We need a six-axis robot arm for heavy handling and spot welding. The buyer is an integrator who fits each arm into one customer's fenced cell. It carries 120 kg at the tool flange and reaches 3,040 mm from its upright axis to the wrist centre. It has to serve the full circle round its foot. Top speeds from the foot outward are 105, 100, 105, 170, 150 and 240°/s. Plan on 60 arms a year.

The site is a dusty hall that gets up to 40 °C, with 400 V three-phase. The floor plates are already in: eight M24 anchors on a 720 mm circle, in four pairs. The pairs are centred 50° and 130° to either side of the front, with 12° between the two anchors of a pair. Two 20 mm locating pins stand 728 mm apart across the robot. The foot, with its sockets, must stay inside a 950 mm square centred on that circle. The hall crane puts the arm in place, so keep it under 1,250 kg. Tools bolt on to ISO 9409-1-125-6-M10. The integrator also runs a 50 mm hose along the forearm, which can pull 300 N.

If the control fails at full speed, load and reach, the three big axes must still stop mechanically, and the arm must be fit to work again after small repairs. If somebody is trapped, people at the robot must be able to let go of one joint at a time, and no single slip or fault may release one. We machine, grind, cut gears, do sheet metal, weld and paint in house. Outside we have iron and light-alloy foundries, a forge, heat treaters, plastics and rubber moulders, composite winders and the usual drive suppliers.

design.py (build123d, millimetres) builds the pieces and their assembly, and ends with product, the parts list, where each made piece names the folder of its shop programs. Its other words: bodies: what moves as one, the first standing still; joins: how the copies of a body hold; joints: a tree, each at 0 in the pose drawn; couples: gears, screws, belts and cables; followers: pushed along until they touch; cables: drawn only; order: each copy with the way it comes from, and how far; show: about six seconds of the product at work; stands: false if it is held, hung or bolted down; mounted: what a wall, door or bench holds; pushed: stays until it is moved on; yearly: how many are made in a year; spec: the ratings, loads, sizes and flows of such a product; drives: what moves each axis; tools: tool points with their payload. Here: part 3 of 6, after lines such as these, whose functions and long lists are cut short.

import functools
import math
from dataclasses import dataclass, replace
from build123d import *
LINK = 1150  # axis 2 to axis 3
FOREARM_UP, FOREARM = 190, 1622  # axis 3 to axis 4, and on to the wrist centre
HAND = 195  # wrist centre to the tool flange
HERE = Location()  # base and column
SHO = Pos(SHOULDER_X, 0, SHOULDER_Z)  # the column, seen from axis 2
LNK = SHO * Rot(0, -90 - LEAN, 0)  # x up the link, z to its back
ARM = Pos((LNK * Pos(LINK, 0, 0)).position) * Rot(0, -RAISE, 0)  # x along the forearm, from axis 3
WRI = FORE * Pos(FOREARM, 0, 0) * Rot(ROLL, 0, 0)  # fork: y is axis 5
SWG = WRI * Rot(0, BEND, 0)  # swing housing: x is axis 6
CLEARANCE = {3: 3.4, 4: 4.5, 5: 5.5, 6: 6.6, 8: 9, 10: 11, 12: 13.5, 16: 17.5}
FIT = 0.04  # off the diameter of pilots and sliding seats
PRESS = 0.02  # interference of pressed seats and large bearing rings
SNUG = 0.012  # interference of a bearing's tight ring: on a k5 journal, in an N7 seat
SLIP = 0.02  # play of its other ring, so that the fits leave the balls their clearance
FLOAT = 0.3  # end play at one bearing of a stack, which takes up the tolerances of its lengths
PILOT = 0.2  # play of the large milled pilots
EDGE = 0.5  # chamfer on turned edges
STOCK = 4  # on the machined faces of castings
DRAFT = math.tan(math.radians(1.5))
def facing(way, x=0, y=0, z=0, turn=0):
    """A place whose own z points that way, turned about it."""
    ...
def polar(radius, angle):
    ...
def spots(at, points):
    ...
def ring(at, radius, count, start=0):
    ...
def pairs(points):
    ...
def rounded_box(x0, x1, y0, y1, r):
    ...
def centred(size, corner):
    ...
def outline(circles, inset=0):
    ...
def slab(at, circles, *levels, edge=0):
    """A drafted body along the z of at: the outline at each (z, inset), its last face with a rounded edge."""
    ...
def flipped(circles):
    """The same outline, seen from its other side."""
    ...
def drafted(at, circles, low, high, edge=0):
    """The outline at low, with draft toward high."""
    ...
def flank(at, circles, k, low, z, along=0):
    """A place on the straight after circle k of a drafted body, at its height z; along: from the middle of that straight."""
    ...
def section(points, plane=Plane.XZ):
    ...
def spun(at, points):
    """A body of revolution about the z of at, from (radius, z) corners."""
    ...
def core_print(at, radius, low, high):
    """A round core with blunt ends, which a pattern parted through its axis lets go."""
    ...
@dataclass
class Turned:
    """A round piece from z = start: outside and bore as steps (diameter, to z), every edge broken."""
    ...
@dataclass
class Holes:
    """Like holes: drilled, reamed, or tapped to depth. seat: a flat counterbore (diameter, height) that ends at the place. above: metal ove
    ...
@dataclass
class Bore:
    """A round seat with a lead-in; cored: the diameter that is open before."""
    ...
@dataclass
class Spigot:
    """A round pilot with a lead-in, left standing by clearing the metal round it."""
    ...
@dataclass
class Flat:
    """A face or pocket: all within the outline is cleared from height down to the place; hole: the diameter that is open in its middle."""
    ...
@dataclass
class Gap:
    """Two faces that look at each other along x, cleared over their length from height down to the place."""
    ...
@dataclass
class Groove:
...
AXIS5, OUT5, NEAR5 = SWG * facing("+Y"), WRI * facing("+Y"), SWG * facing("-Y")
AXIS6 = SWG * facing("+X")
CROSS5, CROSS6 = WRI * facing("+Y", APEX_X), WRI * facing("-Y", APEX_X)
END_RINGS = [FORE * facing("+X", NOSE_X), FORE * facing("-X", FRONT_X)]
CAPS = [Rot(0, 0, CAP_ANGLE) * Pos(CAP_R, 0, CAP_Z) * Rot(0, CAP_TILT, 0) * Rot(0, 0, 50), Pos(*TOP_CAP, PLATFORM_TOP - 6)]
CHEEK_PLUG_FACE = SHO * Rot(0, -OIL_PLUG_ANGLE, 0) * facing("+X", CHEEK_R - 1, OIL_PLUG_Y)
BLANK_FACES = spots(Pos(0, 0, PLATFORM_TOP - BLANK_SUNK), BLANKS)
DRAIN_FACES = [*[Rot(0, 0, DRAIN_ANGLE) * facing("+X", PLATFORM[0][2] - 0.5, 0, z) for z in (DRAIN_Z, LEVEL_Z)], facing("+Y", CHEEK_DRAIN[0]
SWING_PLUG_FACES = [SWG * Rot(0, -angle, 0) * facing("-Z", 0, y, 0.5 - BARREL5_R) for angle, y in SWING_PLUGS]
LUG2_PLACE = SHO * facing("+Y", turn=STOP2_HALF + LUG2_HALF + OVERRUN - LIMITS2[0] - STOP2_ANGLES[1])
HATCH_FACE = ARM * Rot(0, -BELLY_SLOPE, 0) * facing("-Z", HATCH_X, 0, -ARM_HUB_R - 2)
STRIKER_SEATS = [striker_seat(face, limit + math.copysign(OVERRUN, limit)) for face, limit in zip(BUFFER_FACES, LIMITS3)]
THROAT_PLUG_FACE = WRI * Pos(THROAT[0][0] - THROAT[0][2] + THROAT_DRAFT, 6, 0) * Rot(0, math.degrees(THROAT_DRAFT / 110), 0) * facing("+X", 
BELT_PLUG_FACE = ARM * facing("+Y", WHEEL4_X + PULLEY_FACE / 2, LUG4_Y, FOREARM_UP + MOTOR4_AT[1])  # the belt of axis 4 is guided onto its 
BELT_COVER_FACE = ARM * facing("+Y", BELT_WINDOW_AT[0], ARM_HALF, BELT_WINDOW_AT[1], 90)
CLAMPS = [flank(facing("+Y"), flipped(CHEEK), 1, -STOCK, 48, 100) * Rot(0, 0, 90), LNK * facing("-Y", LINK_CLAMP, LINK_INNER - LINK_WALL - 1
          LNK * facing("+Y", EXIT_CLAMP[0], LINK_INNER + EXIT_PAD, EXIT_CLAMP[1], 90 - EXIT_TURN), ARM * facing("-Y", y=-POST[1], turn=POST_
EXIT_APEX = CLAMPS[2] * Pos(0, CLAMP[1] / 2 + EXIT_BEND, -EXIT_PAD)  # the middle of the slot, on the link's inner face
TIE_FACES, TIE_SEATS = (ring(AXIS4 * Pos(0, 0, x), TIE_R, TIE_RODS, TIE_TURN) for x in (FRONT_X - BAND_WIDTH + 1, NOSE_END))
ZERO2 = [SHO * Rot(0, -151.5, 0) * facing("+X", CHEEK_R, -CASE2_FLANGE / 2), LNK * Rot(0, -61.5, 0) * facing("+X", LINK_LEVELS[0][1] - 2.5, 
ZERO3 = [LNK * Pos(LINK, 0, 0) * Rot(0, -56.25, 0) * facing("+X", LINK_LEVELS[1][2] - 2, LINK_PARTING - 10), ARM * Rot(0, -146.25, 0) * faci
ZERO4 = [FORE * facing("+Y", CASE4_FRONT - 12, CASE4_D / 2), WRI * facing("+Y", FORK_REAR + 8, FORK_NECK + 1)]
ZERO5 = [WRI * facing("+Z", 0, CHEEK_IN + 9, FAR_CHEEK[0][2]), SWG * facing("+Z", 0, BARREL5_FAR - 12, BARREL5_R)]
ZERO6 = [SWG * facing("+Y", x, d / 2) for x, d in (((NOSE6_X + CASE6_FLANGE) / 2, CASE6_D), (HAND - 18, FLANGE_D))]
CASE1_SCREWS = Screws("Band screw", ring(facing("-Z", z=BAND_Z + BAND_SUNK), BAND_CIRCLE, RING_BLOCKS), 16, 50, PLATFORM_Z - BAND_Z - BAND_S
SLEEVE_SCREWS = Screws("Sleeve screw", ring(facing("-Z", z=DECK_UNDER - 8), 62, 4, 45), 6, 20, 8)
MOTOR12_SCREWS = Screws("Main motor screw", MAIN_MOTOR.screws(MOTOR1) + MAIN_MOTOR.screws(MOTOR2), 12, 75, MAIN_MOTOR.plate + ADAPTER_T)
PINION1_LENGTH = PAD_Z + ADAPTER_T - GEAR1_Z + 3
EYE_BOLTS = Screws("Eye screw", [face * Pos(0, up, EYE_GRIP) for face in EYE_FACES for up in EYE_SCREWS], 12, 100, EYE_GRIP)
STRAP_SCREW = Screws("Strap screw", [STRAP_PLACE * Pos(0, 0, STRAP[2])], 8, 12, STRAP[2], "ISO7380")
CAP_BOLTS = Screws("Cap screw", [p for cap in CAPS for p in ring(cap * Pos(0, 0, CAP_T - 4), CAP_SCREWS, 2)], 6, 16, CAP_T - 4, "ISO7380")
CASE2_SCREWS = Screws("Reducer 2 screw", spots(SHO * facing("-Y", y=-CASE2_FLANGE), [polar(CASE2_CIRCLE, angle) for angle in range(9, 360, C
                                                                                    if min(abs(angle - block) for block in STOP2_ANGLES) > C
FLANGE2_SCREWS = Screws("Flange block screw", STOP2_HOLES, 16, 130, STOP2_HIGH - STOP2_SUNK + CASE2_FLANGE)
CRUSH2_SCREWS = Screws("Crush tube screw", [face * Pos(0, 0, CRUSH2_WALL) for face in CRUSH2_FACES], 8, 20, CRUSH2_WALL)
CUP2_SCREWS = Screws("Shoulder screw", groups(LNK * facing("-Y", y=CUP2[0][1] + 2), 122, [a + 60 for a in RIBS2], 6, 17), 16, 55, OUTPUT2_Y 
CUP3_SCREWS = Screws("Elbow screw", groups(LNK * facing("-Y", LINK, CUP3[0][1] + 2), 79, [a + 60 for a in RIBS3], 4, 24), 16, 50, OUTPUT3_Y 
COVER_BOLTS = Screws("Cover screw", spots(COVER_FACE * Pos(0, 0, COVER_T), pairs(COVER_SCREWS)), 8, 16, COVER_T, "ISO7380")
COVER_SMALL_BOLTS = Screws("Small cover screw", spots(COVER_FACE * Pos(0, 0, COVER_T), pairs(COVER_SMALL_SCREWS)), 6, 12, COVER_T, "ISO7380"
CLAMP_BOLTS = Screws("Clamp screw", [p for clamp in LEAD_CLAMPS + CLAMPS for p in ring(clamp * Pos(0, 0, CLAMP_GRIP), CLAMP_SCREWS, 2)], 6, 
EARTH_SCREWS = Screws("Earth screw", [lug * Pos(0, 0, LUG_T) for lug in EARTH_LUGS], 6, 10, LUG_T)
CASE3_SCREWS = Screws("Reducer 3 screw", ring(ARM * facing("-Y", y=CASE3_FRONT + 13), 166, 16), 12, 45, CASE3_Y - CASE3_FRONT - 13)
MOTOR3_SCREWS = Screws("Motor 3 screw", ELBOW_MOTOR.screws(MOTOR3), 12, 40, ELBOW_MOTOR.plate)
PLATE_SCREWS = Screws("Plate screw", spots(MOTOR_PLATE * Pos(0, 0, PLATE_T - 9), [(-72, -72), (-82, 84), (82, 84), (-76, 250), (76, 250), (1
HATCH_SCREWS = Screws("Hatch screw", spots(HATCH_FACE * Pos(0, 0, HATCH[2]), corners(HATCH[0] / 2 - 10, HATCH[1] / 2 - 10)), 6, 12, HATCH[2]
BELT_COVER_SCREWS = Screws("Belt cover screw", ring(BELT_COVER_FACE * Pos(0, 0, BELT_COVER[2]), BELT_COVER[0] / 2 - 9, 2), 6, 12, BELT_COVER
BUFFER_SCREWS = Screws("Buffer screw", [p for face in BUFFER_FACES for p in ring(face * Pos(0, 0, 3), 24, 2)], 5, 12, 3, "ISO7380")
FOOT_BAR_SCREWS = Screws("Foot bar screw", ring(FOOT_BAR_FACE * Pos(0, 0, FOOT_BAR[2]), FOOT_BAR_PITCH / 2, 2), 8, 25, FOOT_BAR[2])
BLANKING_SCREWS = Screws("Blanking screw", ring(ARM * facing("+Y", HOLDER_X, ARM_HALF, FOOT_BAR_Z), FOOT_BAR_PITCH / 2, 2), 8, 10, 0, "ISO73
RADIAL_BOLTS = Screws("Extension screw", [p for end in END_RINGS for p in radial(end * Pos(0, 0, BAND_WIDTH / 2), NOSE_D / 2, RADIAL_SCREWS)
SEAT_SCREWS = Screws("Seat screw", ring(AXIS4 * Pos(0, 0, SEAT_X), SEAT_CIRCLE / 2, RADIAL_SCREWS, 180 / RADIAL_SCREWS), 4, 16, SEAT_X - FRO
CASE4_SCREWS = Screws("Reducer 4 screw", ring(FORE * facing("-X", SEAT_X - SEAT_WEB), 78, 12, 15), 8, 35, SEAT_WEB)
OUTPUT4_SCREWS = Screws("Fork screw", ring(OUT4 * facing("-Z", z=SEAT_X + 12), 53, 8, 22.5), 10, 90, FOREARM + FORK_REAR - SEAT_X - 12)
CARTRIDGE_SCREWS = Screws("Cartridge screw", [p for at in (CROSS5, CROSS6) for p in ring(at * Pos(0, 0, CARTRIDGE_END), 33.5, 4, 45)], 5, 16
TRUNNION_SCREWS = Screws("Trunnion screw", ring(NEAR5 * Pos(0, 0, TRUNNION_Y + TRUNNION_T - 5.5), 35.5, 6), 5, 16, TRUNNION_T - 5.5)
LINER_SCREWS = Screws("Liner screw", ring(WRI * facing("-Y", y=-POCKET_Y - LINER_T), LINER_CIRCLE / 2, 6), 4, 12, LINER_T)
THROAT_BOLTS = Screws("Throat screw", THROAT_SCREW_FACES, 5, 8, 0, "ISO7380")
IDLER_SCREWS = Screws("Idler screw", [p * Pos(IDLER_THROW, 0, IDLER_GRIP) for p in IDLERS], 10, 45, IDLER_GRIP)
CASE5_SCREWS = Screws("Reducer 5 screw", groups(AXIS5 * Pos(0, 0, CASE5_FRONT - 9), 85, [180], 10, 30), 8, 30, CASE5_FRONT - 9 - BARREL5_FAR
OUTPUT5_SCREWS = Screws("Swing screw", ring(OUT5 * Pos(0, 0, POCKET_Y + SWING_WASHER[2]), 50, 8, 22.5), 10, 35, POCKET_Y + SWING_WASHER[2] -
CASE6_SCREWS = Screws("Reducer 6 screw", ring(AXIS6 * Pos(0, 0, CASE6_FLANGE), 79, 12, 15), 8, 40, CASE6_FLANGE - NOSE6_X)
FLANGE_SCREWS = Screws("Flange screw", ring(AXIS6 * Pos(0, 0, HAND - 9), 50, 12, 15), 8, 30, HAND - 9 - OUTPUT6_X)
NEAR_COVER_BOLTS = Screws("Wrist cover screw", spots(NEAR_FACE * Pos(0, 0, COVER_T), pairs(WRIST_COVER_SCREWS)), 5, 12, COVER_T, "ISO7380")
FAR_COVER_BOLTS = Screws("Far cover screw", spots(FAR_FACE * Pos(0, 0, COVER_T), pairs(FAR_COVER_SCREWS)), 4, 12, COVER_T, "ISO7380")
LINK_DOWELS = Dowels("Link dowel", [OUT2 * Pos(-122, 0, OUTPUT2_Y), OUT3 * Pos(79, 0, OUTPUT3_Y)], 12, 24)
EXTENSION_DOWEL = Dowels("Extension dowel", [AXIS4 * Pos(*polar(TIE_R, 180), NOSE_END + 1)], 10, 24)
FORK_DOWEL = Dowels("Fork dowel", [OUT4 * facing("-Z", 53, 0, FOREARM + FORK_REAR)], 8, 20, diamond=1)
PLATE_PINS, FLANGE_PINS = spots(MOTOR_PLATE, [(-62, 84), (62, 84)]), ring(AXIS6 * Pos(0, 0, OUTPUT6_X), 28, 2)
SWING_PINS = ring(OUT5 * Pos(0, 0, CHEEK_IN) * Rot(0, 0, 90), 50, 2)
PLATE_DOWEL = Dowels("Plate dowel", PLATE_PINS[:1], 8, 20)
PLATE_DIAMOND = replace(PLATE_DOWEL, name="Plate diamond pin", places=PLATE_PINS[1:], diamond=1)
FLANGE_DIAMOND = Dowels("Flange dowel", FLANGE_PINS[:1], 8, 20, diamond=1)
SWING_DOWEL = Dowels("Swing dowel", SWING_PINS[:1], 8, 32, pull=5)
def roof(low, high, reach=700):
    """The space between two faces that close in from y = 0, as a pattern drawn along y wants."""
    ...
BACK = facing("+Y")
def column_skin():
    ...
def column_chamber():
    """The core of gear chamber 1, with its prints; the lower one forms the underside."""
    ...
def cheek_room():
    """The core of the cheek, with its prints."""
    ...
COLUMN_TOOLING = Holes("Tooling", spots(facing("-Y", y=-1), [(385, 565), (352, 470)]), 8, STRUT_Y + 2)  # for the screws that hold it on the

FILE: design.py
COLUMN_CUTS = [
    Flat("Underside", facing("-Z", z=PLATFORM_Z), [(x, y, r + 8) for x, y, r in PLATFORM], STOCK + 0.5, CASE1_PILOT - 20),
    Bore("Case pilot", facing("-Z", z=PLATFORM_Z), CASE1_PILOT + FIT, CHAMBER_Z - PLATFORM_Z + 1, CASE1_PILOT - 2 * STOCK),
    Flat("Bearing boss", facing("-Z", z=GEAR1_BEARING_Z - 2), disc(210), STOCK + 1, SLEEVE_D),
    Bore("Bearing seat", facing("-Z", z=GEAR1_BEARING_Z - 2), seat(GEAR1_BEARING), GEAR1_BEARING[2] + 2 + FLOAT, SLEEVE_D + 8),
    Bore("Hub relief", facing("-Z", z=GEAR1_BEARING_Z + GEAR1_BEARING[2]), GEAR1_BEARING[1] - 10, 6, SLEEVE_D + 8, 0),
    Bore("Seal seat", facing("-Z", z=SLEEVE_SEAL_Z), SLEEVE_SEAL[1], SLEEVE_SEAL[2], SLEEVE_D + 8),
    Flat("Motor 1 pad", Pos(MOTOR1_X, 0, PAD_Z), rounded_box(-112, 112, -112, 112, 30), STOCK + 3, 100),
    Bore("Motor 1 pilot", Pos(MOTOR1_X, 0, PAD_Z), ADAPTER_PILOT, PAD_Z - CHAMBER_TOP + 1, ADAPTER_PILOT - 2 * STOCK),
    Flat("Datum pad", Pos(0, 0, DATUM_Z), rounded_box(DATUM_PAD[0] - 12, DATUM_PAD[1] + 12, CREST_Y - 20, DATUM_Y + 12, 12), STOCK + 0.5),
    Flat("Cheek face", SHO * facing("-Y"), disc(2 * CHEEK_R + 4), STOCK + 1, CASE2_PILOT - 20),
    Bore("Reducer 2 pilot", SHO * facing("-Y"), CASE2_PILOT + PILOT, CHEEK_BOLTING + 1, CASE2_PILOT - 2 * STOCK),
    Flat("Motor 2 pad", SHO * facing("+Y", y=MOTOR2_Y), disc(2 * MOTOR2_BOSS + 16), STOCK + 1, 100),
    Bore("Motor 2 pilot", SHO * facing("+Y", y=MOTOR2_Y), ADAPTER_PILOT, 33, ADAPTER_PILOT - 2 * STOCK - 8),
    CASE1_SCREWS.tapped(), CASE2_SCREWS.tapped(), FLANGE2_SCREWS.tapped(), MOTOR12_SCREWS.tapped(wall=32), EYE_BOLTS.tapped(), CAP_BOLTS.tapped(), STRAP_SCREW.tapped(),
    CLAMP_BOLTS[:6].tapped(wall=COLUMN_WALL + 2), EARTH_SCREWS[1:3].tapped(),
    Holes("Filler", CAPS[:1], CAP_PLUG, 26, sink=CAP_SINK), Holes("Top filler", CAPS[1:], CAP_PLUG, 22, sink=CAP_SINK), Flat("Cap seat", CAPS[1], disc(CAP_D + 4), 8),
    Holes("Inspection", BLANK_FACES, OIL_PLUG[0], PLATFORM_TOP - BLANK_SUNK - CHAMBER_TOP + 3, "tap", above=BLANK_SUNK),
    Holes("Drain", DRAIN_FACES, SMALL_PLUG[0], 16, "tap", above=1), Holes("Drain way", DRAIN_FACES[:1], 12, PLATFORM[0][2] - CASE1_PILOT / 2 + 1),
    Holes("Front eye", [flank(BACK, flipped(STRUT), 3, -1, STRUT_Y / 2, -FRONT_EYE_ALONG + k * FRONT_EYE_PITCH) for k in (0, 1)], 12, 20, "tap"),
    Holes("Oil plug", [CHEEK_PLUG_FACE], OIL_PLUG[0], 20, "tap", above=3),
    Holes("Side pads", spots(facing("-Y", SIDE_PAD_X, SIDE_PAD_Y, SIDE_PAD_Z), [(side * SIDE_PAD_APART / 2, k * SIDE_PAD_PITCH) for side in (1, -1) for k in (-1, 0, 1)]), 12, 18, "tap"),
    Holes("Middle pad", ring(facing("-Y", SIDE_PAD_X, MID_PAD_Y, MID_PAD_Z), MID_PAD_PITCH / 2, 2, 90), 8, 12, "tap"),
    COLUMN_TOOLING]


def make_column():
    with BuildPart() as column:
        add(column_skin())
        add(column_chamber(), mode=Mode.SUBTRACT)
        add(cheek_room(), mode=Mode.SUBTRACT)
        cut(COLUMN_CUTS)
    return column.part


CLAMP_PAD = rounded_box(-46, 46, -16, 16, 10)


def link_level(y, shoulder, elbow, hollow, inset=0):
    """The link's outline at y: two hubs, and flanks that are hollow arcs tangent to both."""
    flank = LINK**2 / (8 * hollow)
    x = (LINK**2 + (flank + shoulder) ** 2 - (flank + elbow) ** 2) / (2 * LINK)
    far = math.sqrt((flank + shoulder) ** 2 - x * x)
    ends = [[hub + (Vector(x, y, side * far) - hub).normalized() * (r - inset) for hub, r in ((Vector(0, y, 0), shoulder), (Vector(LINK, y, 0), elbow))] for side in (1, -1)]
    waist = [Vector(x, y, side * far) + (Vector(LINK / 2, y, 0) - Vector(x, y, side * far)).normalized() * (flank + inset) for side in (1, -1)]
    return Face(Wire([Edge.make_three_point_arc(ends[0][0], waist[0], ends[0][1]), Edge.make_three_point_arc(ends[0][1], (LINK + elbow - inset, y, 0), ends[1][1]),
                      Edge.make_three_point_arc(ends[1][1], waist[1], ends[1][0]), Edge.make_three_point_arc(ends[1][0], (inset - shoulder, y, 0), ends[0][0])]))


def crown(inset=0):
    """All that lies inside the link's outer face, which falls toward both hubs."""
    low, high = ([Vector(x, y + inset, -300) for x, y in end] for end in CROWN)
    back = [Vector(high[-1].X, 0, -300), Vector(low[0].X, 0, -300)]
    edges = [Edge.make_spline(low, [low[1] - low[0], (1, 0, 0)]), Edge.make_line(low[-1], high[0]), Edge.make_spline(high, [(1, 0, 0), high[-1] - high[-2]]),
             Edge.make_line(high[-1], back[0]), Edge.make_line(*back), Edge.make_line(back[1], low[0])]
    return Solid.extrude(Face(Wire(edges)), (0, 0, 600))


def cup(x, wall, inner_ring, ribs, rib_top):
    """The hollow of a hub, round its inner ring and between its ribs."""
    bore, outside, top = inner_ring
    (floor_r, floor), at = wall[0], facing("+Y", x)
    with BuildPart() as hollow:
        revolve(section([(0, wall[-1][1]), *wall[:0:-1], (floor_r + 0.5, floor - 6), (floor_r - 5, floor), (outside + 4, floor), (outside + 1, floor - 4), (outside, top), (bore + 1, top),
                         (bore, LINK_PARTING), (bore + 2, -110), (0, -110)]), Axis.Z)
        rib = Solid.make_loft([Wire.make_polygon([(r, -t, low), (r, t, low), (r, t - (low - z) * DRAFT, z), (r, (low - z) * DRAFT - t, z)])
                               for r, z, low, t in ((outside - 4, top + 2, floor + 2, RIB_T / 2), (wall[1][0] + 6, rib_top, floor + 2, RIB_T / 2 + 2))], ruled=True)
        with PolarLocations(0, len(ribs), ribs[0]):
            add(rib, mode=Mode.SUBTRACT)
    return hollow.part.moved(at)


def stop_outline(radii, half, back, r):
    """A block of axis 2, about that axis; its faces lie parallel to the radii at half, and back behind them."""
    (x0, y0), (x1, y1) = ((x, (x * math.sin(math.radians(half)) - back - r) / math.cos(math.radians(half))) for x in (radii[0] + r, radii[1] - r))
    return [(x1, -y1, r), (x1, y1, r), (x0, y0, r), (x0, -y0, r)]


def stop_lug_2():
    """Its outline holds at the height of the tubes."""
    shape = stop_outline(LUG2_R, LUG2_HALF, CRUSH2_LENGTH - STOP2_BACK, LUG2_CORNER)
    return slab(seen_from(LNK, [LUG2_PLACE])[0], shape, (LINK_PARTING - 6, 0), *[(y, (y - CRUSH2_Y) * DRAFT) for y in (LINK_PARTING, LUG2_Y)])


STRIKER_PLACES = [seat_ * BACK for seat_ in seen_from(LNK, STRIKER_SEATS)]  # -y runs along the striker


@functools.cache
def link_skin():
    with BuildPart() as skin:
        loft([link_level(*level) for level in LINK_LEVELS], ruled=True)
        add(crown(), mode=Mode.INTERSECT)
        fillet([e for e in skin.edges() if e.bounding_box().max.Y < LINK_LEVELS[3][0] - 5 and e.bounding_box().size.X > 1], LINK_EDGE)
        add(stop_lug_2())
        add(slab(seen_from(LNK, CLAMPS)[2], CLAMP_PAD, (-EXIT_PAD - 1, 0), (0, 4)))
        add(slab(BACK, disc(2 * LINK_LEVELS[0][1] - 4), (LINK_INNER - 6, 0), (OUTPUT2_Y + 4, 1), edge=4))  # shoulder boss
        add(cup(0, CUP2, CUP2_RING, RIBS2, RIB2_TOP), mode=Mode.SUBTRACT)
        add(cup(LINK, CUP3, CUP3_RING, RIBS3, RIB3_TOP), mode=Mode.SUBTRACT)
    return skin.part


@functools.cache
def link_room():
    """The core, with its prints in the window, the cable port and the slot."""
    floor = LINK_INNER - LINK_WALL
    with BuildPart() as room:
        loft([link_level(max(min(y, floor), -345), *rest, inset=LINK_WALL + (y == LINK_LEVELS[3][0]) * 2) for y, *rest in LINK_LEVELS[1:]], ruled=True)
        add(crown(LINK_ROOF), mode=Mode.INTERSECT)
        for x, wall in ((0, CUP2), (LINK, CUP3)):
            add(spun(facing("+Y", x), [(0, -150), (wall[0][0] + LINK_WALL, -150), *[(r + LINK_WALL, y + 3) for r, y in wall[1:]], (0, wall[-1][1] + 3)]), mode=Mode.SUBTRACT)
        add(slab(seen_from(LNK, CLAMPS)[1], CLAMP_PAD, (-16, -3), (0, 0)), mode=Mode.SUBTRACT)
        width, thick, high = STRIKER_BOSS
        add([drafted(place, rounded_box(-width / 2, width / 2, -STRIKER_LENGTH, thick, 8), 10, -high) for place in STRIKER_PLACES], mode=Mode.SUBTRACT)
        add(drafted(facing("-Y"), rounded_box(*WINDOW_X, -WINDOW_HALF, WINDOW_HALF, 30), 320, 400))
        slot = [(side * (EXIT_SLOT[0] - EXIT_SLOT[1]) / 2 + CLAMP_SLOTS[1], 0, EXIT_SLOT[1] / 2) for side in (1, -1)]
        add([drafted(BACK, [(LINK_ENTRY, 0, CABLE_PORT / 2)], floor - 10, -110), drafted(seen_from(LNK, [EXIT_APEX])[0], slot, -LINK_WALL - 10, 40)])
    return room.part


LINK_TOOLING = Holes("Tooling", spots(facing("+Y", y=LINK_INNER + 1), pairs([(410, 30), (740, 30)])), 8, LINK_WALL + 3)  # for the screws that hold it on the machine

LINK_CUTS = [
    Bore("Shoulder pilot", facing("+Y", y=OUTPUT2_Y + 4), OUTPUT2_D + PILOT, 4, 2 * CUP2_RING[0]),
    Bore("Elbow pilot", facing("+Y", LINK, OUTPUT3_Y + 4), OUTPUT3_D + PILOT, 4, 2 * CUP3_RING[0]),
    *[Flat("Striker notch", place * Pos(0, 0, -STRIKER_NOTCH[1]), rounded_box(-STRIKER_NOTCH[0] / 2, STRIKER_NOTCH[0] / 2, -STRIKER_LENGTH, 0, 11), 2 * STRIKER_NOTCH[1] - 3) for place in STRIKER_PLACES],
    Holes("Striker", seen_from(LNK, STRIKER_SEATS), STRIKER_PIN[0], STRIKER_PIN[1] + 1, "ream", angle=118, past=0.2),
    CUP2_SCREWS.clear(LNK, sunk=8), CUP3_SCREWS.clear(LNK, sunk=8), LINK_DOWELS.reamed(LNK), CRUSH2_SCREWS.tapped(LNK), zero_seats(*seen_from(LNK, [ZERO2[1], ZERO3[0]])),
    COVER_BOLTS.tapped(LNK), COVER_SMALL_BOLTS.tapped(LNK), EARTH_SCREWS[3:4].tapped(LNK, wall=LINK_WALL), CLAMP_BOLTS[6:10].tapped(LNK), LINK_TOOLING]


def make_link_arm():
    with BuildPart() as link:
        add(link_skin())
        add(link_room(), mode=Mode.SUBTRACT)
        cut(LINK_CUTS)
    return link.part


def beam(x0, x1, half, bottom, top, upper, lower):
    """A bar along x with flat sides, rounded edges, and a top and bottom that fall from the middle for draft."""
    fall = half * DRAFT
    with BuildSketch(Plane.YZ.offset(x0)) as across:
        Polygon((half, bottom + fall), (half, top - fall), (0, top), (-half, top - fall), (-half, bottom + fall), (0, bottom), align=None)
        for z, r in ((top - fall, upper), (bottom + fall, lower)):
            fillet([v for v in across.vertices() if abs(v.Y - z) < 0.01 and abs(v.X) > half - 0.01], r)
    return Solid.extrude(across.sketch.face(), (x1 - x0, 0, 0))


def arm_wedge(wall=0):
    """Flat top, sloping belly and round nose; with wall, the room inside them."""
    half, sweep = ARM_HALF - wall, [Vector(r - wall * (1 + 0.3 * k), 0, x) for k, (x, r) in enumerate(NOSE_SWEEP)]
    rim = [sweep[-1], Vector(450, 0, 200), Vector(450, 0, -300), Vector(0, 0, -300), Vector(0, 0, NOSE_X), sweep[0]]
    with BuildPart() as wedge:
        add([slab(facing(way), shape, (0, wall), (half, wall + half * DRAFT), edge=ARM_LOWER_EDGE - wall) for way, shape in (("-Y", ARM_BELLY), ("+Y", flipped(ARM_BELLY)))])
        add(beam(ARM_REAR - REAR_STOCK, NOSE_X + 10, half, -400, ARM_TOP - wall, ARM_UPPER_EDGE - wall, 10), mode=Mode.INTERSECT)
        nose = Face(Wire([Edge.make_three_point_arc(*sweep), *Wire.make_polygon(rim, close=False).edges()]))
        add(Solid.revolve(nose, 360, Axis.Z).moved(facing("+X", z=FOREARM_UP, turn=90)), mode=Mode.INTERSECT)
    return wedge.part


@functools.cache
def arm_skin():
    with BuildPart() as skin:
        add(arm_wedge())
        nose = [(0, NOSE_X - 20), (NOSE_D / 2 - 3, NOSE_X - 20), (NOSE_D / 2 - 3, NOSE_X + 1), (SPIGOT_D / 2 + STOCK, NOSE_X + 5), (SPIGOT_D / 2 + STOCK, NOSE_X + 60), (0, NOSE_X + 60)]
        add(spun(facing("+X", z=FOREARM_UP), nose) & roof(0, NOSE_X + BAND_WIDTH + 3).moved(Rot(0, 90, 0)))
        add(drafted(facing("-Y"), disc(CASE3_FLANGE_D), 60, STOCK - CASE3_Y))
        add(drafted(BACK, disc(2 * MOTOR2_BOSS), ARM_HALF - 10, MOTOR3_Y + STOCK))
        add(drafted(BACK, flipped(rounded_box(ARM_REAR - REAR_STOCK + 0.2, LUG4[0], LUG4[1], LUG4[2], 8)), 60, LUG4_Y, edge=7))
        for x in TOP_RIBS:
            half = TOP_RIB_WIDTH / 2
            add(slab(BACK, flipped(rounded_box(x - half, x + half, 250, TOP_RIB_Z, 5)), (-TOP_RIB_Y, TOP_RIB_Y * DRAFT), (0, 0), (TOP_RIB_Y, TOP_RIB_Y * DRAFT)))
        add(slab(seen_from(ARM, [HATCH_FACE])[0], rounded_box(-HATCH[0] / 2, HATCH[0] / 2, -HATCH[1] / 2, HATCH[1] / 2, 8), (-8, -1), (0, 0)))
        for at, shape in ((facing("-Y"), RECESS), (BACK, flipped(RECESS))):
            add(slab(at, shape, (ARM_HALF - RECESS_DEPTH, 8), (ARM_HALF + 1, -10)), mode=Mode.SUBTRACT)
        add(drafted(facing("-Y"), STOP_BLOCK, STOP_ROOT, -STOP_Y, edge=3))
        add(slab(facing("-Y"), STOP_BLOCK, (STOP_ROOT, -STOP_FLARE[0]), (STOP_FLARE[1], 2)))
        add(drafted(facing("-Y", turn=POST_ANGLE), rounded_box(ARM_HUB_R - 30, POST_R + CLAMP[0] / 2 + 5, -POST[0] / 2 - 3, POST[0] / 2 + 3, 6), 0, POST[1]))
    return skin.part


def stop_backing():
    """The pad and the ribs that carry the stop block's load into the barrel, the top and the belly."""
    pad = slab(BACK, flipped(STOP_PAD), (-ARM_HALF, -15), (STOP_PAD_T - ARM_HALF, 0))
    return [pad, *[drafted(BACK, flipped([(*end, STOP_RIB_T / 2 + 1) for end in ends]), -ARM_HALF, crest_) for *ends, crest_ in STOP_RIBS]]


@functools.cache
def arm_room():
    """The main core, with its prints in the nose, the bulkhead and the hatch."""
    front = BULKHEAD_X + BULKHEAD_T
    with BuildPart() as room:
        add(arm_wedge(ARM_WALL))
        step = FOREARM_UP - DRIVE_CENTRES - PULLEY_ROOM - ARM_WALL  # under the belt chamber, the room reaches further back
        reach = [(ARM_REAR + 30, -400), (NOSE_X - 24, -400), (NOSE_X - 24, 400), (front, 400), (front, step), (ARM_REAR + 30, step)]
        add(Solid.extrude(section(reach, Plane.XZ.offset(200)), (0, 400, 0)), mode=Mode.INTERSECT)
        add(spun(BACK, [(0, -120), (CASE3_FLANGE_D / 2 + 20, -120), (CASE3_FLANGE_D / 2 - 2, -74), (BARREL3_R + 2, -72), (BARREL3_R, CASE3_BACK + 2), (BARREL3_R - ARM_WALL, CASE3_BACK + 18),
                        (BARREL3_SMALL - 16, CASE3_BACK + 24), (BARREL3_SMALL - 18, 70), (BARREL3_SMALL + 4, 82), (BARREL3_SMALL + 12, 120), (0, 120)]), mode=Mode.SUBTRACT)
        for at, shape in ((facing("-Y"), RECESS), (BACK, flipped(RECESS))):
            add(slab(at, shape, (ARM_HALF - RECESS_DEPTH - ARM_WALL, 0), (ARM_HALF, -26)), mode=Mode.SUBTRACT)
        add(stop_backing(), mode=Mode.SUBTRACT)
        add(core_print(facing("+X", z=FOREARM_UP), NOSE_BORE / 2, NOSE_X - 100, NOSE_END - NOSE_FLANGE))
        add(core_print(facing("+X", z=FOREARM_UP), RING_WEB_BORE / 2, NOSE_X - 100, NOSE_X + 110))
        add(core_print(facing("+X", z=FOREARM_UP), BULKHEAD_BORE / 2, ARM_REAR - 60, front + 10))
        add(slab(seen_from(ARM, [HATCH_FACE])[0], rounded_box(-HATCH_WINDOW[0] / 2, HATCH_WINDOW[0] / 2, -HATCH_WINDOW[1] / 2, HATCH_WINDOW[1] / 2, 24), (-30, 0), (40, 0)))
    return room.part


@functools.cache
def arm_cores():
    """The cores of reducer 3's seat and of the belt chamber."""
    with BuildPart() as barrel:
        pilot = CASE3_PILOT / 2
        revolve(section([(0, -170), (pilot - STOCK - 4, -170), (pilot - STOCK, -85), (pilot + CASE3_ROOM, -78), (pilot + CASE3_ROOM, CASE3_BACK + 1), (pilot, CASE3_BACK + CASE3_ROOM + 1),
                         (MAIN_MOTOR.spigot / 2 - STOCK, CASE3_BACK + 12), (MAIN_MOTOR.spigot / 2 - STOCK - 4, 170), (0, 170)]), Axis.Z)
    with BuildPart() as chamber:
        at = facing("-X", z=FOREARM_UP)
        wheel, pulley = (0, 0, WHEEL4_FLANGE / 2 + BELT_ROOM), (MOTOR4_AT[0], -MOTOR4_AT[1], MOTOR4_FLANGE / 2 + BELT_ROOM)
        for shape, floor in (([wheel, pulley], BULKHEAD_X + 1), ([(MOTOR5_AT[0], -MOTOR5_AT[1], PULLEY_ROOM)], PULLEY_FLOOR)):
            add(slab(at, shape, (-floor, 0), (40 - ARM_REAR, -1)))
        add(slab(at, disc(BULKHEAD_BOSS), (-BULKHEAD_X - 2, 0), (STOCK - BULKHEAD_X, 1)), mode=Mode.SUBTRACT)
        add(slab(at, [(0, z, DRIVE_FLANGE / 2 + BELT_ROOM) for z in (40, DRIVE_CENTRES - 40)], (-WHEEL4_X - 4, 0), (40 - ARM_REAR, -1)))
    return [barrel.part.moved(BACK), chamber.part]


# the housing is bolted to its fixtures through the bulkhead, and through the post and the foot bar's holes, which both sides have
TOOLING_ANGLES = (-60, 0, 60, 120)
BULKHEAD_TOOLING = Holes("Bulkhead tooling", spots(facing("-X", BULKHEAD_X + 1, 0, FOREARM_UP), [polar(TIE_R, -angle) for angle in TOOLING_ANGLES]), 8, BULKHEAD_T + 1)
NOSE_ACCESS = Holes("Access", spots(facing("+X", NOSE_END + 8, 0, FOREARM_UP), [polar(TIE_R, angle) for angle in TOOLING_ANGLES]), 22, NOSE_FLANGE + 11)  # for those screws and their key
SIDE_TOOLING = [Holes("Post tooling", seen_from(ARM, CLAMPS[3:]), 9, POST[1] + 1), FOOT_BAR_SCREWS.tapped(ARM, wall=STOP_PAD_T), BLANKING_SCREWS.tapped(ARM, wall=ARM_WALL + 2)]
ARM_CUTS = [
    Flat("Reducer 3 face", facing("-Y", y=CASE3_Y), disc(CASE3_FLANGE_D + 6), hole=CASE3_PILOT - 20),
    Bore("Reducer 3 pilot", facing("-Y", y=CASE3_Y), CASE3_PILOT + PILOT, 33, CASE3_PILOT - 2 * STOCK - 4),
    Flat("Motor 3 face", facing("+Y", y=MOTOR3_Y), disc(2 * MOTOR2_BOSS + 10), hole=160),
    Bore("Motor 3 pilot", facing("+Y", y=MOTOR3_Y), MAIN_MOTOR.spigot + PILOT / 2, 6, MAIN_MOTOR.spigot - 2 * STOCK - 6),
    Flat("Rear face", facing("-X", ARM_REAR), rounded_box(-120, 200, -310, 110, 30), REAR_STOCK + 0.5),
    Flat("Bulkhead", facing("-X", BULKHEAD_X, 0, FOREARM_UP), disc(BULKHEAD_BOSS + 4), STOCK + 1, BULKHEAD_BORE - 2),
    Bore("Bearing seat", facing("-X", BULKHEAD_X, 0, FOREARM_UP), seat(WHEEL4_BEARING), WHEEL4_BEARING[2] + 2, BULKHEAD_BORE),
    Bore("Hub relief", facing("-X", BULKHEAD_X + WHEEL4_BEARING[2] + 2, 0, FOREARM_UP), WHEEL4_BEARING[1] - 6, BULKHEAD_T - WHEEL4_BEARING[2] - 1, BULKHEAD_BORE, 0),
    Flat("Nose", facing("+X", NOSE_END, 0, FOREARM_UP), disc(NOSE_D), 6, RING_WEB_BORE - 10),
    Spigot("Nose spigot", facing("+X", NOSE_END, 0, FOREARM_UP), SPIGOT_D - PILOT / 2, NOSE_END - NOSE_X, NOSE_D + 16),
    Holes("Tie rod", seen_from(ARM, TIE_SEATS), TIE_ROD[0], NOSE_FLANGE + 4, "tap"), EXTENSION_DOWEL.reamed(ARM),
    CASE3_SCREWS.tapped(ARM), MOTOR3_SCREWS.tapped(ARM), PLATE_SCREWS.tapped(ARM), PLATE_DOWEL.reamed(ARM), PLATE_DIAMOND.reamed(ARM), RADIAL_BOLTS[:RADIAL_SCREWS].tapped(ARM, wall=18),
    HATCH_SCREWS.tapped(ARM), BUFFER_SCREWS.tapped(ARM), BULKHEAD_TOOLING, NOSE_ACCESS, *SIDE_TOOLING, CLAMP_BOLTS[10:].tapped(ARM), EARTH_SCREWS[4:5].tapped(ARM),
    Flat("Belt window", seen_from(ARM, [BELT_COVER_FACE])[0] * Pos(0, 0, -BELT_WINDOW_DEPTH), centred(BELT_WINDOW, 12), BELT_WINDOW_DEPTH + 1), BELT_COVER_SCREWS.tapped(ARM),
    Holes("Belt plug", seen_from(ARM, [BELT_PLUG_FACE]), OIL_PLUG[0], 18, "tap", above=1),
    Holes("Load pads", [Pos(x, y, TOP_RIB_Z) for x, y in pairs([(x, 50) for x in TOP_RIBS])], 10, 18, "tap")]


def make_arm_housing():
    with BuildPart() as housing:
        add(arm_skin())
        add(arm_room(), mode=Mode.SUBTRACT)
        add(arm_cores(), mode=Mode.SUBTRACT)
        cut(ARM_CUTS)
    return housing.part


@functools.cache
def fork_skin():
    with BuildPart() as skin:
        loft([facing("+X", x) * outline(rounded_box(y0, y1, -half, half, edge)) for x, y0, y1, half, edge in ROOT])
        add(core_print(facing("+X"), FORK_NECK + 1, FORK_REAR - 10, ROOT[0][0] + 4))
        add(roof(FORK_REAR - STOCK - 1, 200).moved(facing("+X")), mode=Mode.INTERSECT)
        add(slab(facing("-Y"), NEAR_CHEEK, (CHEEK_IN - 6, 0), (CHEEK_OUT + 6, 0)))
        add(slab(BACK, FAR_CHEEK, (CHEEK_IN - 6, 0), (CHEEK_OUT + 5, 0), edge=FAR_EDGE))
        add(roof(-CHEEK_OUT - STOCK, CHEEK_OUT + STOCK).moved(BACK), mode=Mode.INTERSECT)
        add(slab(HERE, THROAT, (-110, 0), (0, THROAT_DRAFT), (110, 0)), mode=Mode.SUBTRACT)
    return skin.part


@functools.cache
def fork_cores():
    """The core of the mitre gears' room, and those of the two belt pockets."""
    with BuildPart() as room:
        loft([facing("+X", x) * outline(rounded_box(y0, y1, -half, half, edge)) for x, y0, y1, half, edge in FORK_ROOM], ruled=True)
        clear, gear, end = CARTRIDGE_D / 2 + 3, MITRE_ROOM / 2 + 1, FORK_ROOM[-1][2] - 2
        add(spun(facing("+Y", APEX_X), [(0, -end), (clear, -end), (clear, -34), (gear, -16), (gear, MITRE_BACK), (clear, MITRE_BACK + 8), (clear, end), (0, end)]))
        add(core_print(facing("+X"), MITRE_ROOM / 2 - 3, FORK_REAR - 50, APEX_X))
        add(core_print(facing("+Y", APEX_X), CARTRIDGE_D / 2 - 3, -POCKET_Y - 10, POCKET_Y + 10))
    pockets = [slab(facing(way), shape, (POCKET_Y + 3, 4), (CHEEK_OUT + 40, 3)) for way, shape in (("-Y", NEAR_POCKET), ("+Y", FAR_POCKET))]
    return [room.part, pockets[0] + core_print(facing("-Y"), LINER_D / 2 - STOCK, CHEEK_IN - 30, POCKET_Y + 10), pockets[1]]


FORK_TOOLING = Holes("Tooling", ring(facing("+Y", y=POCKET_Y + 3), 28, 4), 6.8, 35)  # the carrier of reducer 5 covers them
FORK_CUTS = [
    Flat("Rear face", facing("-X", FORK_REAR), disc(2 * FORK_NECK + 12), STOCK + 2.5, 66),
    Bore("Bearing seat", facing("-X", FORK_REAR), seat(TUBE_BEARING), APEX_X - PINION5_BACK - FORK_REAR + MESH_FLOAT, MITRE_ROOM - 6),
    Bore("Pinion room", facing("-X", APEX_X - PINION5_BACK), MITRE_ROOM - 1, 14, MITRE_ROOM - 6, 0),
    *[cut_ for way, y, shape in (("-Y", -1, NEAR_POCKET), ("+Y", 1, FAR_POCKET)) for cut_ in (
        Flat("Cheek", facing(way, y=y * CHEEK_OUT), rounded_box(-275, 100, -100, 100, 30), STOCK + 0.5),
        Flat("Belt pocket", facing(way, y=y * POCKET_Y), shape, CHEEK_OUT - POCKET_Y),
        Flat("Idler room", facing(way, y=y * POCKET_Y), IDLER_ROOM, CHEEK_OUT - POCKET_Y),
        Bore("Cartridge seat", facing(way, APEX_X, y * POCKET_Y), CARTRIDGE_D, POCKET_Y - 78, CARTRIDGE_D - 6))],
    Bore("Liner seat", facing("-Y", y=-POCKET_Y), LINER_D, POCKET_Y - CHEEK_IN + 4, LINER_D - 2 * STOCK),
    Bore("Seal seat", facing("+Y", y=POCKET_Y), CROSS_SEAL[1], POCKET_Y - CHEEK_IN + 4), FORK_TOOLING,
    Gap("Inner faces", facing("+X", THROAT[0][0]), 2 * CHEEK_IN, FAR_CHEEK[0][2] - THROAT[0][0], 2 * FAR_CHEEK[0][2]),
    Holes("Plug seat", [facing("-Z", x, y, CHEEK_PLUG_Z) for x, y in CHEEK_PLUGS], CHEEK_PLUG[0], 0, above=18, angle=118),
    OUTPUT4_SCREWS.tapped(WRI), FORK_DOWEL.reamed(WRI), CARTRIDGE_SCREWS.tapped(WRI), OUTPUT5_SCREWS.clear(WRI, start=SWING_WASHER[2]), NEAR_COVER_BOLTS.tapped(WRI), FAR_COVER_BOLTS.tapped(WRI),
    Holes("Swing dowel", seen_from(WRI, [p * Pos(0, 0, POCKET_Y - CHEEK_IN) for p in SWING_PINS]), SWING_DOWEL.d, POCKET_Y - CHEEK_IN + 1, "ream"),
    Holes("Oil plug", seen_from(WRI, [THROAT_PLUG_FACE]), OIL_PLUG[0], 30, "tap", above=2),
    IDLER_SCREWS.tapped(WRI, wall=POCKET_Y - CHEEK_IN + 9), LINER_SCREWS.tapped(WRI), THROAT_BOLTS.tapped(WRI), zero_seats(*seen_from(WRI, [ZERO4[1], ZERO5[0]]))]


def make_wrist_fork():
    with BuildPart() as fork:
        add(fork_skin())
        add(fork_cores(), mode=Mode.SUBTRACT)
        cut(FORK_CUTS)
    return fork.part


@functools.cache
def swing_skin():
    with BuildPart() as skin:
        add(spun(BACK, [(0, BARREL5_NEAR - 3), (BARREL5_R - 18, BARREL5_NEAR - 3), (BARREL5_R - 3, BARREL5_NEAR + 8), (BARREL5_R, BARREL5_NEAR + 24), (BARREL5_R, BARREL5_FAR + 9), (0, BARREL5_FAR + 9)]))
        add(roof(BARREL5_NEAR - 1.5, BARREL5_FAR + STOCK + 1).moved(BACK), mode=Mode.INTERSECT)
        add(spun(facing("+X"), [(0, 0), (NOSE6_R - 8, 0), (NOSE6_R, NOSE6_X - 38), (CASE6_D / 2 - 1, NOSE6_X - 24), (CASE6_D / 2 - 1, NOSE6_X + 9), (0, NOSE6_X + 9)]))
        add(roof(-2 * BARREL5_R, NOSE6_X + STOCK + 1).moved(facing("+X")), mode=Mode.INTERSECT)
    return skin.part


@functools.cache
def swing_room():
    """The core, with prints in both reducer seats and the trunnion's."""
    with BuildPart() as room:
        add(spun(BACK, [(0, -125), (CARTRIDGE_D / 2 - 3, -124), (CARTRIDGE_D / 2 - 3, -46), (40, -46), (44, -66), (BARREL5_R - 22, -68), (BARREL5_R - 14, -56), (BARREL5_R - 14, 14), (CASE5_PILOT / 2 - 3, 28), (CASE5_PILOT / 2 - 3, 110), (0, 112)]))
        add(core_print(facing("+X"), CASE6_PILOT / 2 - 3, 62, NOSE6_X + 50))
        add(core_print(facing("+X"), 40, 0, 70))
    return room.part


SWING_CUTS = [
    Flat("Reducer 5 face", facing("+Y", y=BARREL5_FAR), disc(2 * BARREL5_R + 2), 34, CASE5_PILOT - 20),
    Bore("Reducer 5 pilot", facing("+Y", y=BARREL5_FAR), CASE5_PILOT + PILOT / 2, BARREL5_FAR - CASE5_BACK + 2, CASE5_PILOT - 6),
    Flat("Trunnion face", facing("-Y", y=-TRUNNION_Y), disc(TRUNNION_FLANGE + 4), 13, CARTRIDGE_D - 6),
    Bore("Trunnion seat", facing("-Y", y=-TRUNNION_Y), CARTRIDGE_D, TRUNNION_Y - 44, CARTRIDGE_D - 6),
    Flat("Reducer 6 face", facing("+X", NOSE6_X), disc(CASE6_D + 10), hole=CASE6_PILOT - 20),
    Bore("Reducer 6 pilot", facing("+X", NOSE6_X), CASE6_PILOT + PILOT / 2, NOSE6_X - CASE6_BACK + 2, CASE6_PILOT - 6),
    CASE5_SCREWS.tapped(SWG), CASE6_SCREWS.tapped(SWG), TRUNNION_SCREWS.tapped(SWG),
    Holes("Oil plug", seen_from(SWG, SWING_PLUG_FACES), SMALL_PLUG[0], 28, "tap", above=1), zero_seats(*seen_from(SWG, ZERO5[1:]))]


def make_swing_housing():
    with BuildPart() as housing:
        add(swing_skin())
        add(swing_room(), mode=Mode.SUBTRACT)
        cut(SWING_CUTS)
    return housing.part


# ================================================================ turned pieces
CROSS_INNER, CROSS_OUTER = MITRE_BACK + CROSS_BEARING[2], CARTRIDGE_END - CROSS_BEARING[2]  # the inner faces of a cross shaft's bearings
CROSS_SEAT = seat(CROSS_BEARING)
CROSS_SEAL_Z, FAR_SEAL_Y = CROSS_INNER + CROSS_SEAL[2] + 1, CROSS_OUTER - 1  # the backs of the seals in a cartridge and in the far cheek
CROSS_BORES = [(CROSS_SEAT, CROSS_INNER), (CROSS_SEAL[1], CROSS_SEAL_Z), (CARTRIDGE_BORE, CROSS_OUTER - 4), (CROSS_SEAL[1], CROSS_OUTER - MESH_FLOAT), (CROSS_SEAT, CARTRIDGE_END)]
CARTRIDGE_GROOVE, TRUNNION_GROOVE = (Groove("O-ring", PILOT_GROOVE[0], CARTRIDGE_D + 1, flange - 8 - PILOT_GROOVE[1], flange - 8) for flange in (POCKET_Y, TRUNNION_Y))
CROSS_KEYS = ((MITRE_FRONT + MITRE_BACK) / 2, (CARTRIDGE_END + PULLEY_END) / 2)

WHEEL4_FRONT = WHEEL4_X + PULLEY_FACE
WHEEL4_BEARING_X = BULKHEAD_X + 2

SLEEVE = Turned(DECK_UNDER - 8, [(SLEEVE_FLANGE, DECK_UNDER), (SLEEVE_D - FIT, SLEEVE_TOP)], [(SLEEVE_BORE, SLEEVE_TOP)], 1)
PINION1_BLANK = Turned(MOTOR_SHOULDER, [(HUB_D, PINION1_LENGTH - GEAR1_T - 6), (PINION1.tip_d, PINION1_LENGTH)], [(MAIN_MOTOR.shaft[0], PINION1_LENGTH - 8), (46, PINION1_LENGTH)])
MOTOR4_PULLEY = Turned(MOTOR_SHOULDER, [(PINION_HUB, WHEEL4_X - FLANGE_T - MOTOR_X), (MOTOR4_FLANGE, WHEEL4_X - MOTOR_X), (MOTOR4_D, WHEEL4_FRONT - MOTOR_X)],
                       [(WRIST_MOTOR.shaft[0], PINION_END), (26, WHEEL4_FRONT - MOTOR_X)])
WHEEL4_BLANK = Turned(WHEEL4_X, [(WHEEL4_D, WHEEL4_FRONT), (WHEEL4_FLANGE, WHEEL4_FRONT + FLANGE_T), (WHEEL4_BEARING[0] + 6, WHEEL4_BEARING_X), (journal(WHEEL4_BEARING), SHAFT4_X + SPLINE_ENGAGED)],
                      [(seat(PULLEY_BEARING), WHEEL4_X + PULLEY_BEARING[2]), (PLATE_HOLE + 4, WHEEL4_X + PULLEY_BEARING[2] + 2), (SPLINE4_BORE, SHAFT4_X + SPLINE_ENGAGED)], 1)
MOTOR_PULLEY = Turned(MOTOR_SHOULDER, [(PINION_HUB, DRIVE_BELT_X - 2 - MOTOR_X), (DRIVE_FLANGE, DRIVE_BELT_X - 0.5 - MOTOR_X), (DRIVE_D, PINION_END)], [(WRIST_MOTOR.shaft[0], PINION_END)])
SHAFT_PULLEY = Turned(ARM_REAR - PULLEY_BEARING[2], [(journal(PULLEY_BEARING), ARM_REAR), (PULLEY_BEARING[0] + 6, DRIVE_BELT_X - 1), (DRIVE_D, WHEEL4_X - 2.5), (DRIVE_FLANGE, WHEEL4_X - 1),
                                                     (PULLEY_BEARING[0] + 6, WHEEL4_X), (journal(PULLEY_BEARING), WHEEL4_X + PULLEY_BEARING[2] + 1), (SHAFT4[1] - 3, SHAFT5_X + SPLINE_ENGAGED)],
                      [(SHAFT5[0] + 1, SHAFT5_X - 1), (SPLINE5_BORE, SHAFT5_X + SPLINE_ENGAGED)], 1)
CRUSH_TUBE = Turned(0, [(CRUSH2_D, CRUSH2_LENGTH)])
STRIKER = Turned(-STRIKER_PIN[1], [(STRIKER_PIN[0] + 1.5 * PRESS, 0), (STRIKER_D, STRIKER_LENGTH)], edge=1)
FILLER_CAP = Turned(-10, [(CAP_PLUG - 0.2, 0), (CAP_D, CAP_T)], edge=2.5)
RING_LENGTH = BAND_WIDTH + NECK_WIDTH + GLUE_LENGTH
END_RING = Turned(0, [(NOSE_D, BAND_WIDTH), (NECK_D, BAND_WIDTH + NECK_WIDTH), (TUBE_BORE - 2 * BOND_LINE, RING_LENGTH)],
                  [(SPIGOT_D, BAND_WIDTH - 1), (RING_WEB_BORE, BAND_WIDTH - 1 + RING_WEB), (TUBE_BORE - 2 * SPIGOT_WALLS[0], RING_LENGTH - GLUE_LENGTH / 3), (TUBE_BORE - 2 * SPIGOT_WALLS[1], RING_LENGTH)], 1)
REDUCER_SEAT = Turned(FRONT_X - BAND_WIDTH + 2, [(SPIGOT_D - PILOT / 2, FRONT_X), (SEAT_D, SEAT_X)], [(SEAT_BORE, SEAT_X - SEAT_WEB), (CASE4_PILOT, SEAT_X)], 1)
LINER_SEAT = SWING_BEARING[1] - SNUG
LINER = Turned(CHEEK_IN + 1, [(LINER_D - FIT, POCKET_Y), (LINER_FLANGE, POCKET_Y + LINER_T)], [(LINER_SEAT, SWING_BEARING_Y + SWING_BEARING[2]), (LINER_LIP, POCKET_Y + LINER_T)])
CROSS_SHAFT = Turned(MITRE_FRONT + 1, [(journal(CROSS_BEARING), CROSS_INNER), (CROSS_MIDDLE, CROSS_OUTER), (journal(CROSS_BEARING), PULLEY_END - 1)])
CARTRIDGE = Turned(MITRE_BACK, [(CARTRIDGE_D - FIT, POCKET_Y), (CARTRIDGE_FLANGE, CARTRIDGE_END)], CROSS_BORES)
TRUNNION = Turned(MITRE_BACK, [(CARTRIDGE_D - FIT, TRUNNION_Y), (TRUNNION_FLANGE, TRUNNION_Y + TRUNNION_T), (SWING_BEARING[0] + 6, SWING_BEARING_Y - FLOAT), (SWING_BEARING[0] - SLIP, CARTRIDGE_END)], CROSS_BORES)
PULLEY = Turned(CARTRIDGE_END, [(CROSS_MIDDLE + 6, PULLEY_Y - 2), (PULLEY_FLANGE, PULLEY_Y), (PULLEY_D, PULLEY_END)], [(CROSS_BEARING[0], PULLEY_END)])
TOOL_FLANGE = Turned(OUTPUT6_X - 3, [(FLANGE_D, HAND)], [(OUTPUT6_D, OUTPUT6_X), (30, HAND - FLANGE_RECESS[1]), (FLANGE_RECESS[0], HAND)], 1)


def end_thread(blank, m, depth, top=True):
    """The tapped hole in a shaft's end."""
    return Holes("End thread", [Pos(0, 0, blank.end) if top else facing("-Z", z=blank.start)], m, depth, "tap")


SLEEVE_CUTS = [SLEEVE_SCREWS.clear()]
FILLER_CAP_CUTS = [CAP_BOLTS[:2].clear(CAPS[0], sunk=4)]
CRUSH_TUBE_CUTS = [Holes("Bore", [Pos(0, 0, CRUSH2_LENGTH)], CRUSH2_D - 2 * CRUSH2_WALL, CRUSH2_LENGTH - CRUSH2_WALL, angle=180),
                   Holes("Screw", [facing("-Z")], CLEARANCE[CRUSH2_SCREWS.m], CRUSH2_WALL + 1)]
END_RING_CUTS = [RADIAL_BOLTS[:RADIAL_SCREWS].clear(END_RINGS[0]), SEAT_SCREWS.tapped(END_RINGS[1]), EXTENSION_DOWEL.reamed(END_RINGS[0], flip=True),
                 Holes("Tie rod", seen_from(END_RINGS[1], TIE_FACES), CLEARANCE[TIE_ROD[0]], RING_WEB + 1)]
LINER_PLACE = WRI * facing("-Y")
LINER_CUTS = [LINER_SCREWS.clear(LINER_PLACE), Holes("Jacking", ring(Pos(0, 0, LINER.end), LINER_CIRCLE / 2, 2, 90), 4, LINER_T + 2, "tap")]
REDUCER_SEAT_CUTS = [CASE4_SCREWS.clear(AXIS4), SEAT_SCREWS.clear(AXIS4), RADIAL_BOLTS[RADIAL_SCREWS:].tapped(AXIS4, wall=(SPIGOT_D - SEAT_BORE) / 2)]
CROSS_SHAFT_CUTS = [*[SMALL_KEY.seat(CROSS_BEARING[0], z) for z in CROSS_KEYS], end_thread(CROSS_SHAFT, 6, 15), end_thread(CROSS_SHAFT, 6, 15, top=False)]
CARTRIDGE_CUTS = [CARTRIDGE_SCREWS[:4].clear(CROSS5)]
TRUNNION_CUTS = [TRUNNION_SCREWS.clear(NEAR5, sunk=SWING_BEARING_Y - TRUNNION_Y - TRUNNION_T + 5.5)]
FLANGE_FLOOR = HAND - FLANGE_RECESS[1] - OUTPUT6_X
FLANGE_FLOOR_HOLES = seen_from(AXIS6, [p * Pos(0, 0, FLANGE_FLOOR) for p in FLANGE_PINS])
FLANGE_TOOLING = Holes("Tooling", FLANGE_FLOOR_HOLES[1:], 6.8, FLANGE_FLOOR + 1)  # too small for the pin, so that the flange goes on one way only
TOOL_FLANGE_CUTS = [FLANGE_SCREWS.clear(AXIS6, sunk=9), Holes("Dowel", FLANGE_FLOOR_HOLES[:1], FLANGE_DIAMOND.d, FLANGE_FLOOR + 1, "ream"), FLANGE_TOOLING,
                    Holes("Tool screws", ring(Pos(0, 0, HAND), FLANGE_CIRCLE / 2, 6, 30), 10, 20, "tap"), Holes("Tool dowel", [Pos(FLANGE_CIRCLE / 2, 0, HAND)], FLANGE_DOWEL, 12, "ream"),
                    zero_seats(*seen_from(AXIS6, ZERO6[1:]))]


def turned(blank, cuts=()):
    with BuildPart() as piece:
        revolve(blank.section(), Axis.Z)
        cut(cuts)
    return piece.part


def make_cable_sleeve():
    return turned(SLEEVE, SLEEVE_CUTS)


def make_filler_cap():
    return turned(FILLER_CAP, FILLER_CAP_CUTS)


def make_crush_tube():
    return turned(CRUSH_TUBE, CRUSH_TUBE_CUTS)


def make_striker():
    return turned(STRIKER)


def make_end_ring():
    return turned(END_RING, END_RING_CUTS)


def make_reducer_seat():
    return turned(REDUCER_SEAT, REDUCER_SEAT_CUTS)


def make_bearing_liner():
    return turned(LINER, LINER_CUTS)


def make_cross_shaft():
    return turned(CROSS_SHAFT, CROSS_SHAFT_CUTS)


def make_cartridge():
    return turned(CARTRIDGE, [CARTRIDGE_GROOVE, *CARTRIDGE_CUTS])


def make_trunnion():
    return turned(TRUNNION, [TRUNNION_GROOVE, *TRUNNION_CUTS])


def make_tool_flange():
    return turned(TOOL_FLANGE, TOOL_FLANGE_CUTS)


def make_pinion_1():
    """A turned blank with hobbed teeth and a broached keyway."""
    (low, high), tip = PINION1_BLANK.span(PINION1.tip_d), PINION1.tip_d / 2
    with BuildPart() as pinion:
        revolve(replace(PINION1_BLANK, outside=[(HUB_D, PINION1_BLANK.end)]).section(), Axis.Z)
        add(PINION1.solid(low, high) - Solid.make_cylinder(HUB_D / 2 - 2, PINION1_BLANK.end + 1))
        for z, side in ((low, 1), (high, -1)):  # the blank's chamfers, on the ends of the teeth
            revolve(section([(tip - EDGE - 1, z - side), (tip + 1, z - side), (tip + 1, z + side * (EDGE + 1))]), Axis.Z, mode=Mode.SUBTRACT)
        add(MAIN_MOTOR.key.way(MAIN_MOTOR.shaft[0], 0, PINION1_BLANK.end + 1), mode=Mode.SUBTRACT)
    return pinion.part


def groove(d):
    """The outline of a belt groove on the +x side of a pulley; it closes in the air outside the tips."""
    across = GROOVE_R + GROOVE_TIP + GROOVE_FLARE
    tip = math.sqrt((d / 2 - GROOVE_TIP + GROOVE_FLARE) ** 2 - across**2)
    air = (tip + GROOVE_TIP + GROOVE_R + 0.1, across + 1)
    return [(d / 2 - GROOVE_DEPTH + GROOVE_R, 0, GROOVE_R), (tip, -across, -GROOVE_TIP), (air[0], -air[1], GROOVE_R), (*air, GROOVE_R), (tip, across, -GROOVE_TIP)]


def toothed(blank, d, teeth, broached):
    """A turned blank with belt grooves, and the section of a keyway or spline broached through it."""
    low, high = blank.span(d)
    with BuildPart() as pulley:
        revolve(blank.section(), Axis.Z)
        with BuildSketch(Plane.XY.offset(low)):
            with PolarLocations(0, teeth):
                add(outline(groove(d)))
        extrude(amount=high - low, mode=Mode.SUBTRACT)
        extrude(Pos(0, 0, blank.start - 1) * broached, blank.end - blank.start + 2, dir=(0, 0, 1), mode=Mode.SUBTRACT)
    return pulley.part


def make_pulley():
    return toothed(PULLEY, PULLEY_D, PULLEY_TEETH, SMALL_KEY.slot(CROSS_BEARING[0]))


def make_motor_pulley():
    return toothed(MOTOR_PULLEY, DRIVE_D, DRIVE_TEETH, WRIST_MOTOR.key.slot(WRIST_MOTOR.shaft[0]))


def make_shaft_pulley():
    return toothed(SHAFT_PULLEY, DRIVE_D, DRIVE_TEETH, SPLINE5.socket())


def make_motor_4_pulley():
    return toothed(MOTOR4_PULLEY, MOTOR4_D, MOTOR4_TEETH, WRIST_MOTOR.key.slot(WRIST_MOTOR.shaft[0]))


def make_wheel_4():
    return toothed(WHEEL4_BLANK, WHEEL4_D, WHEEL4_TEETH, SPLINE4.socket())
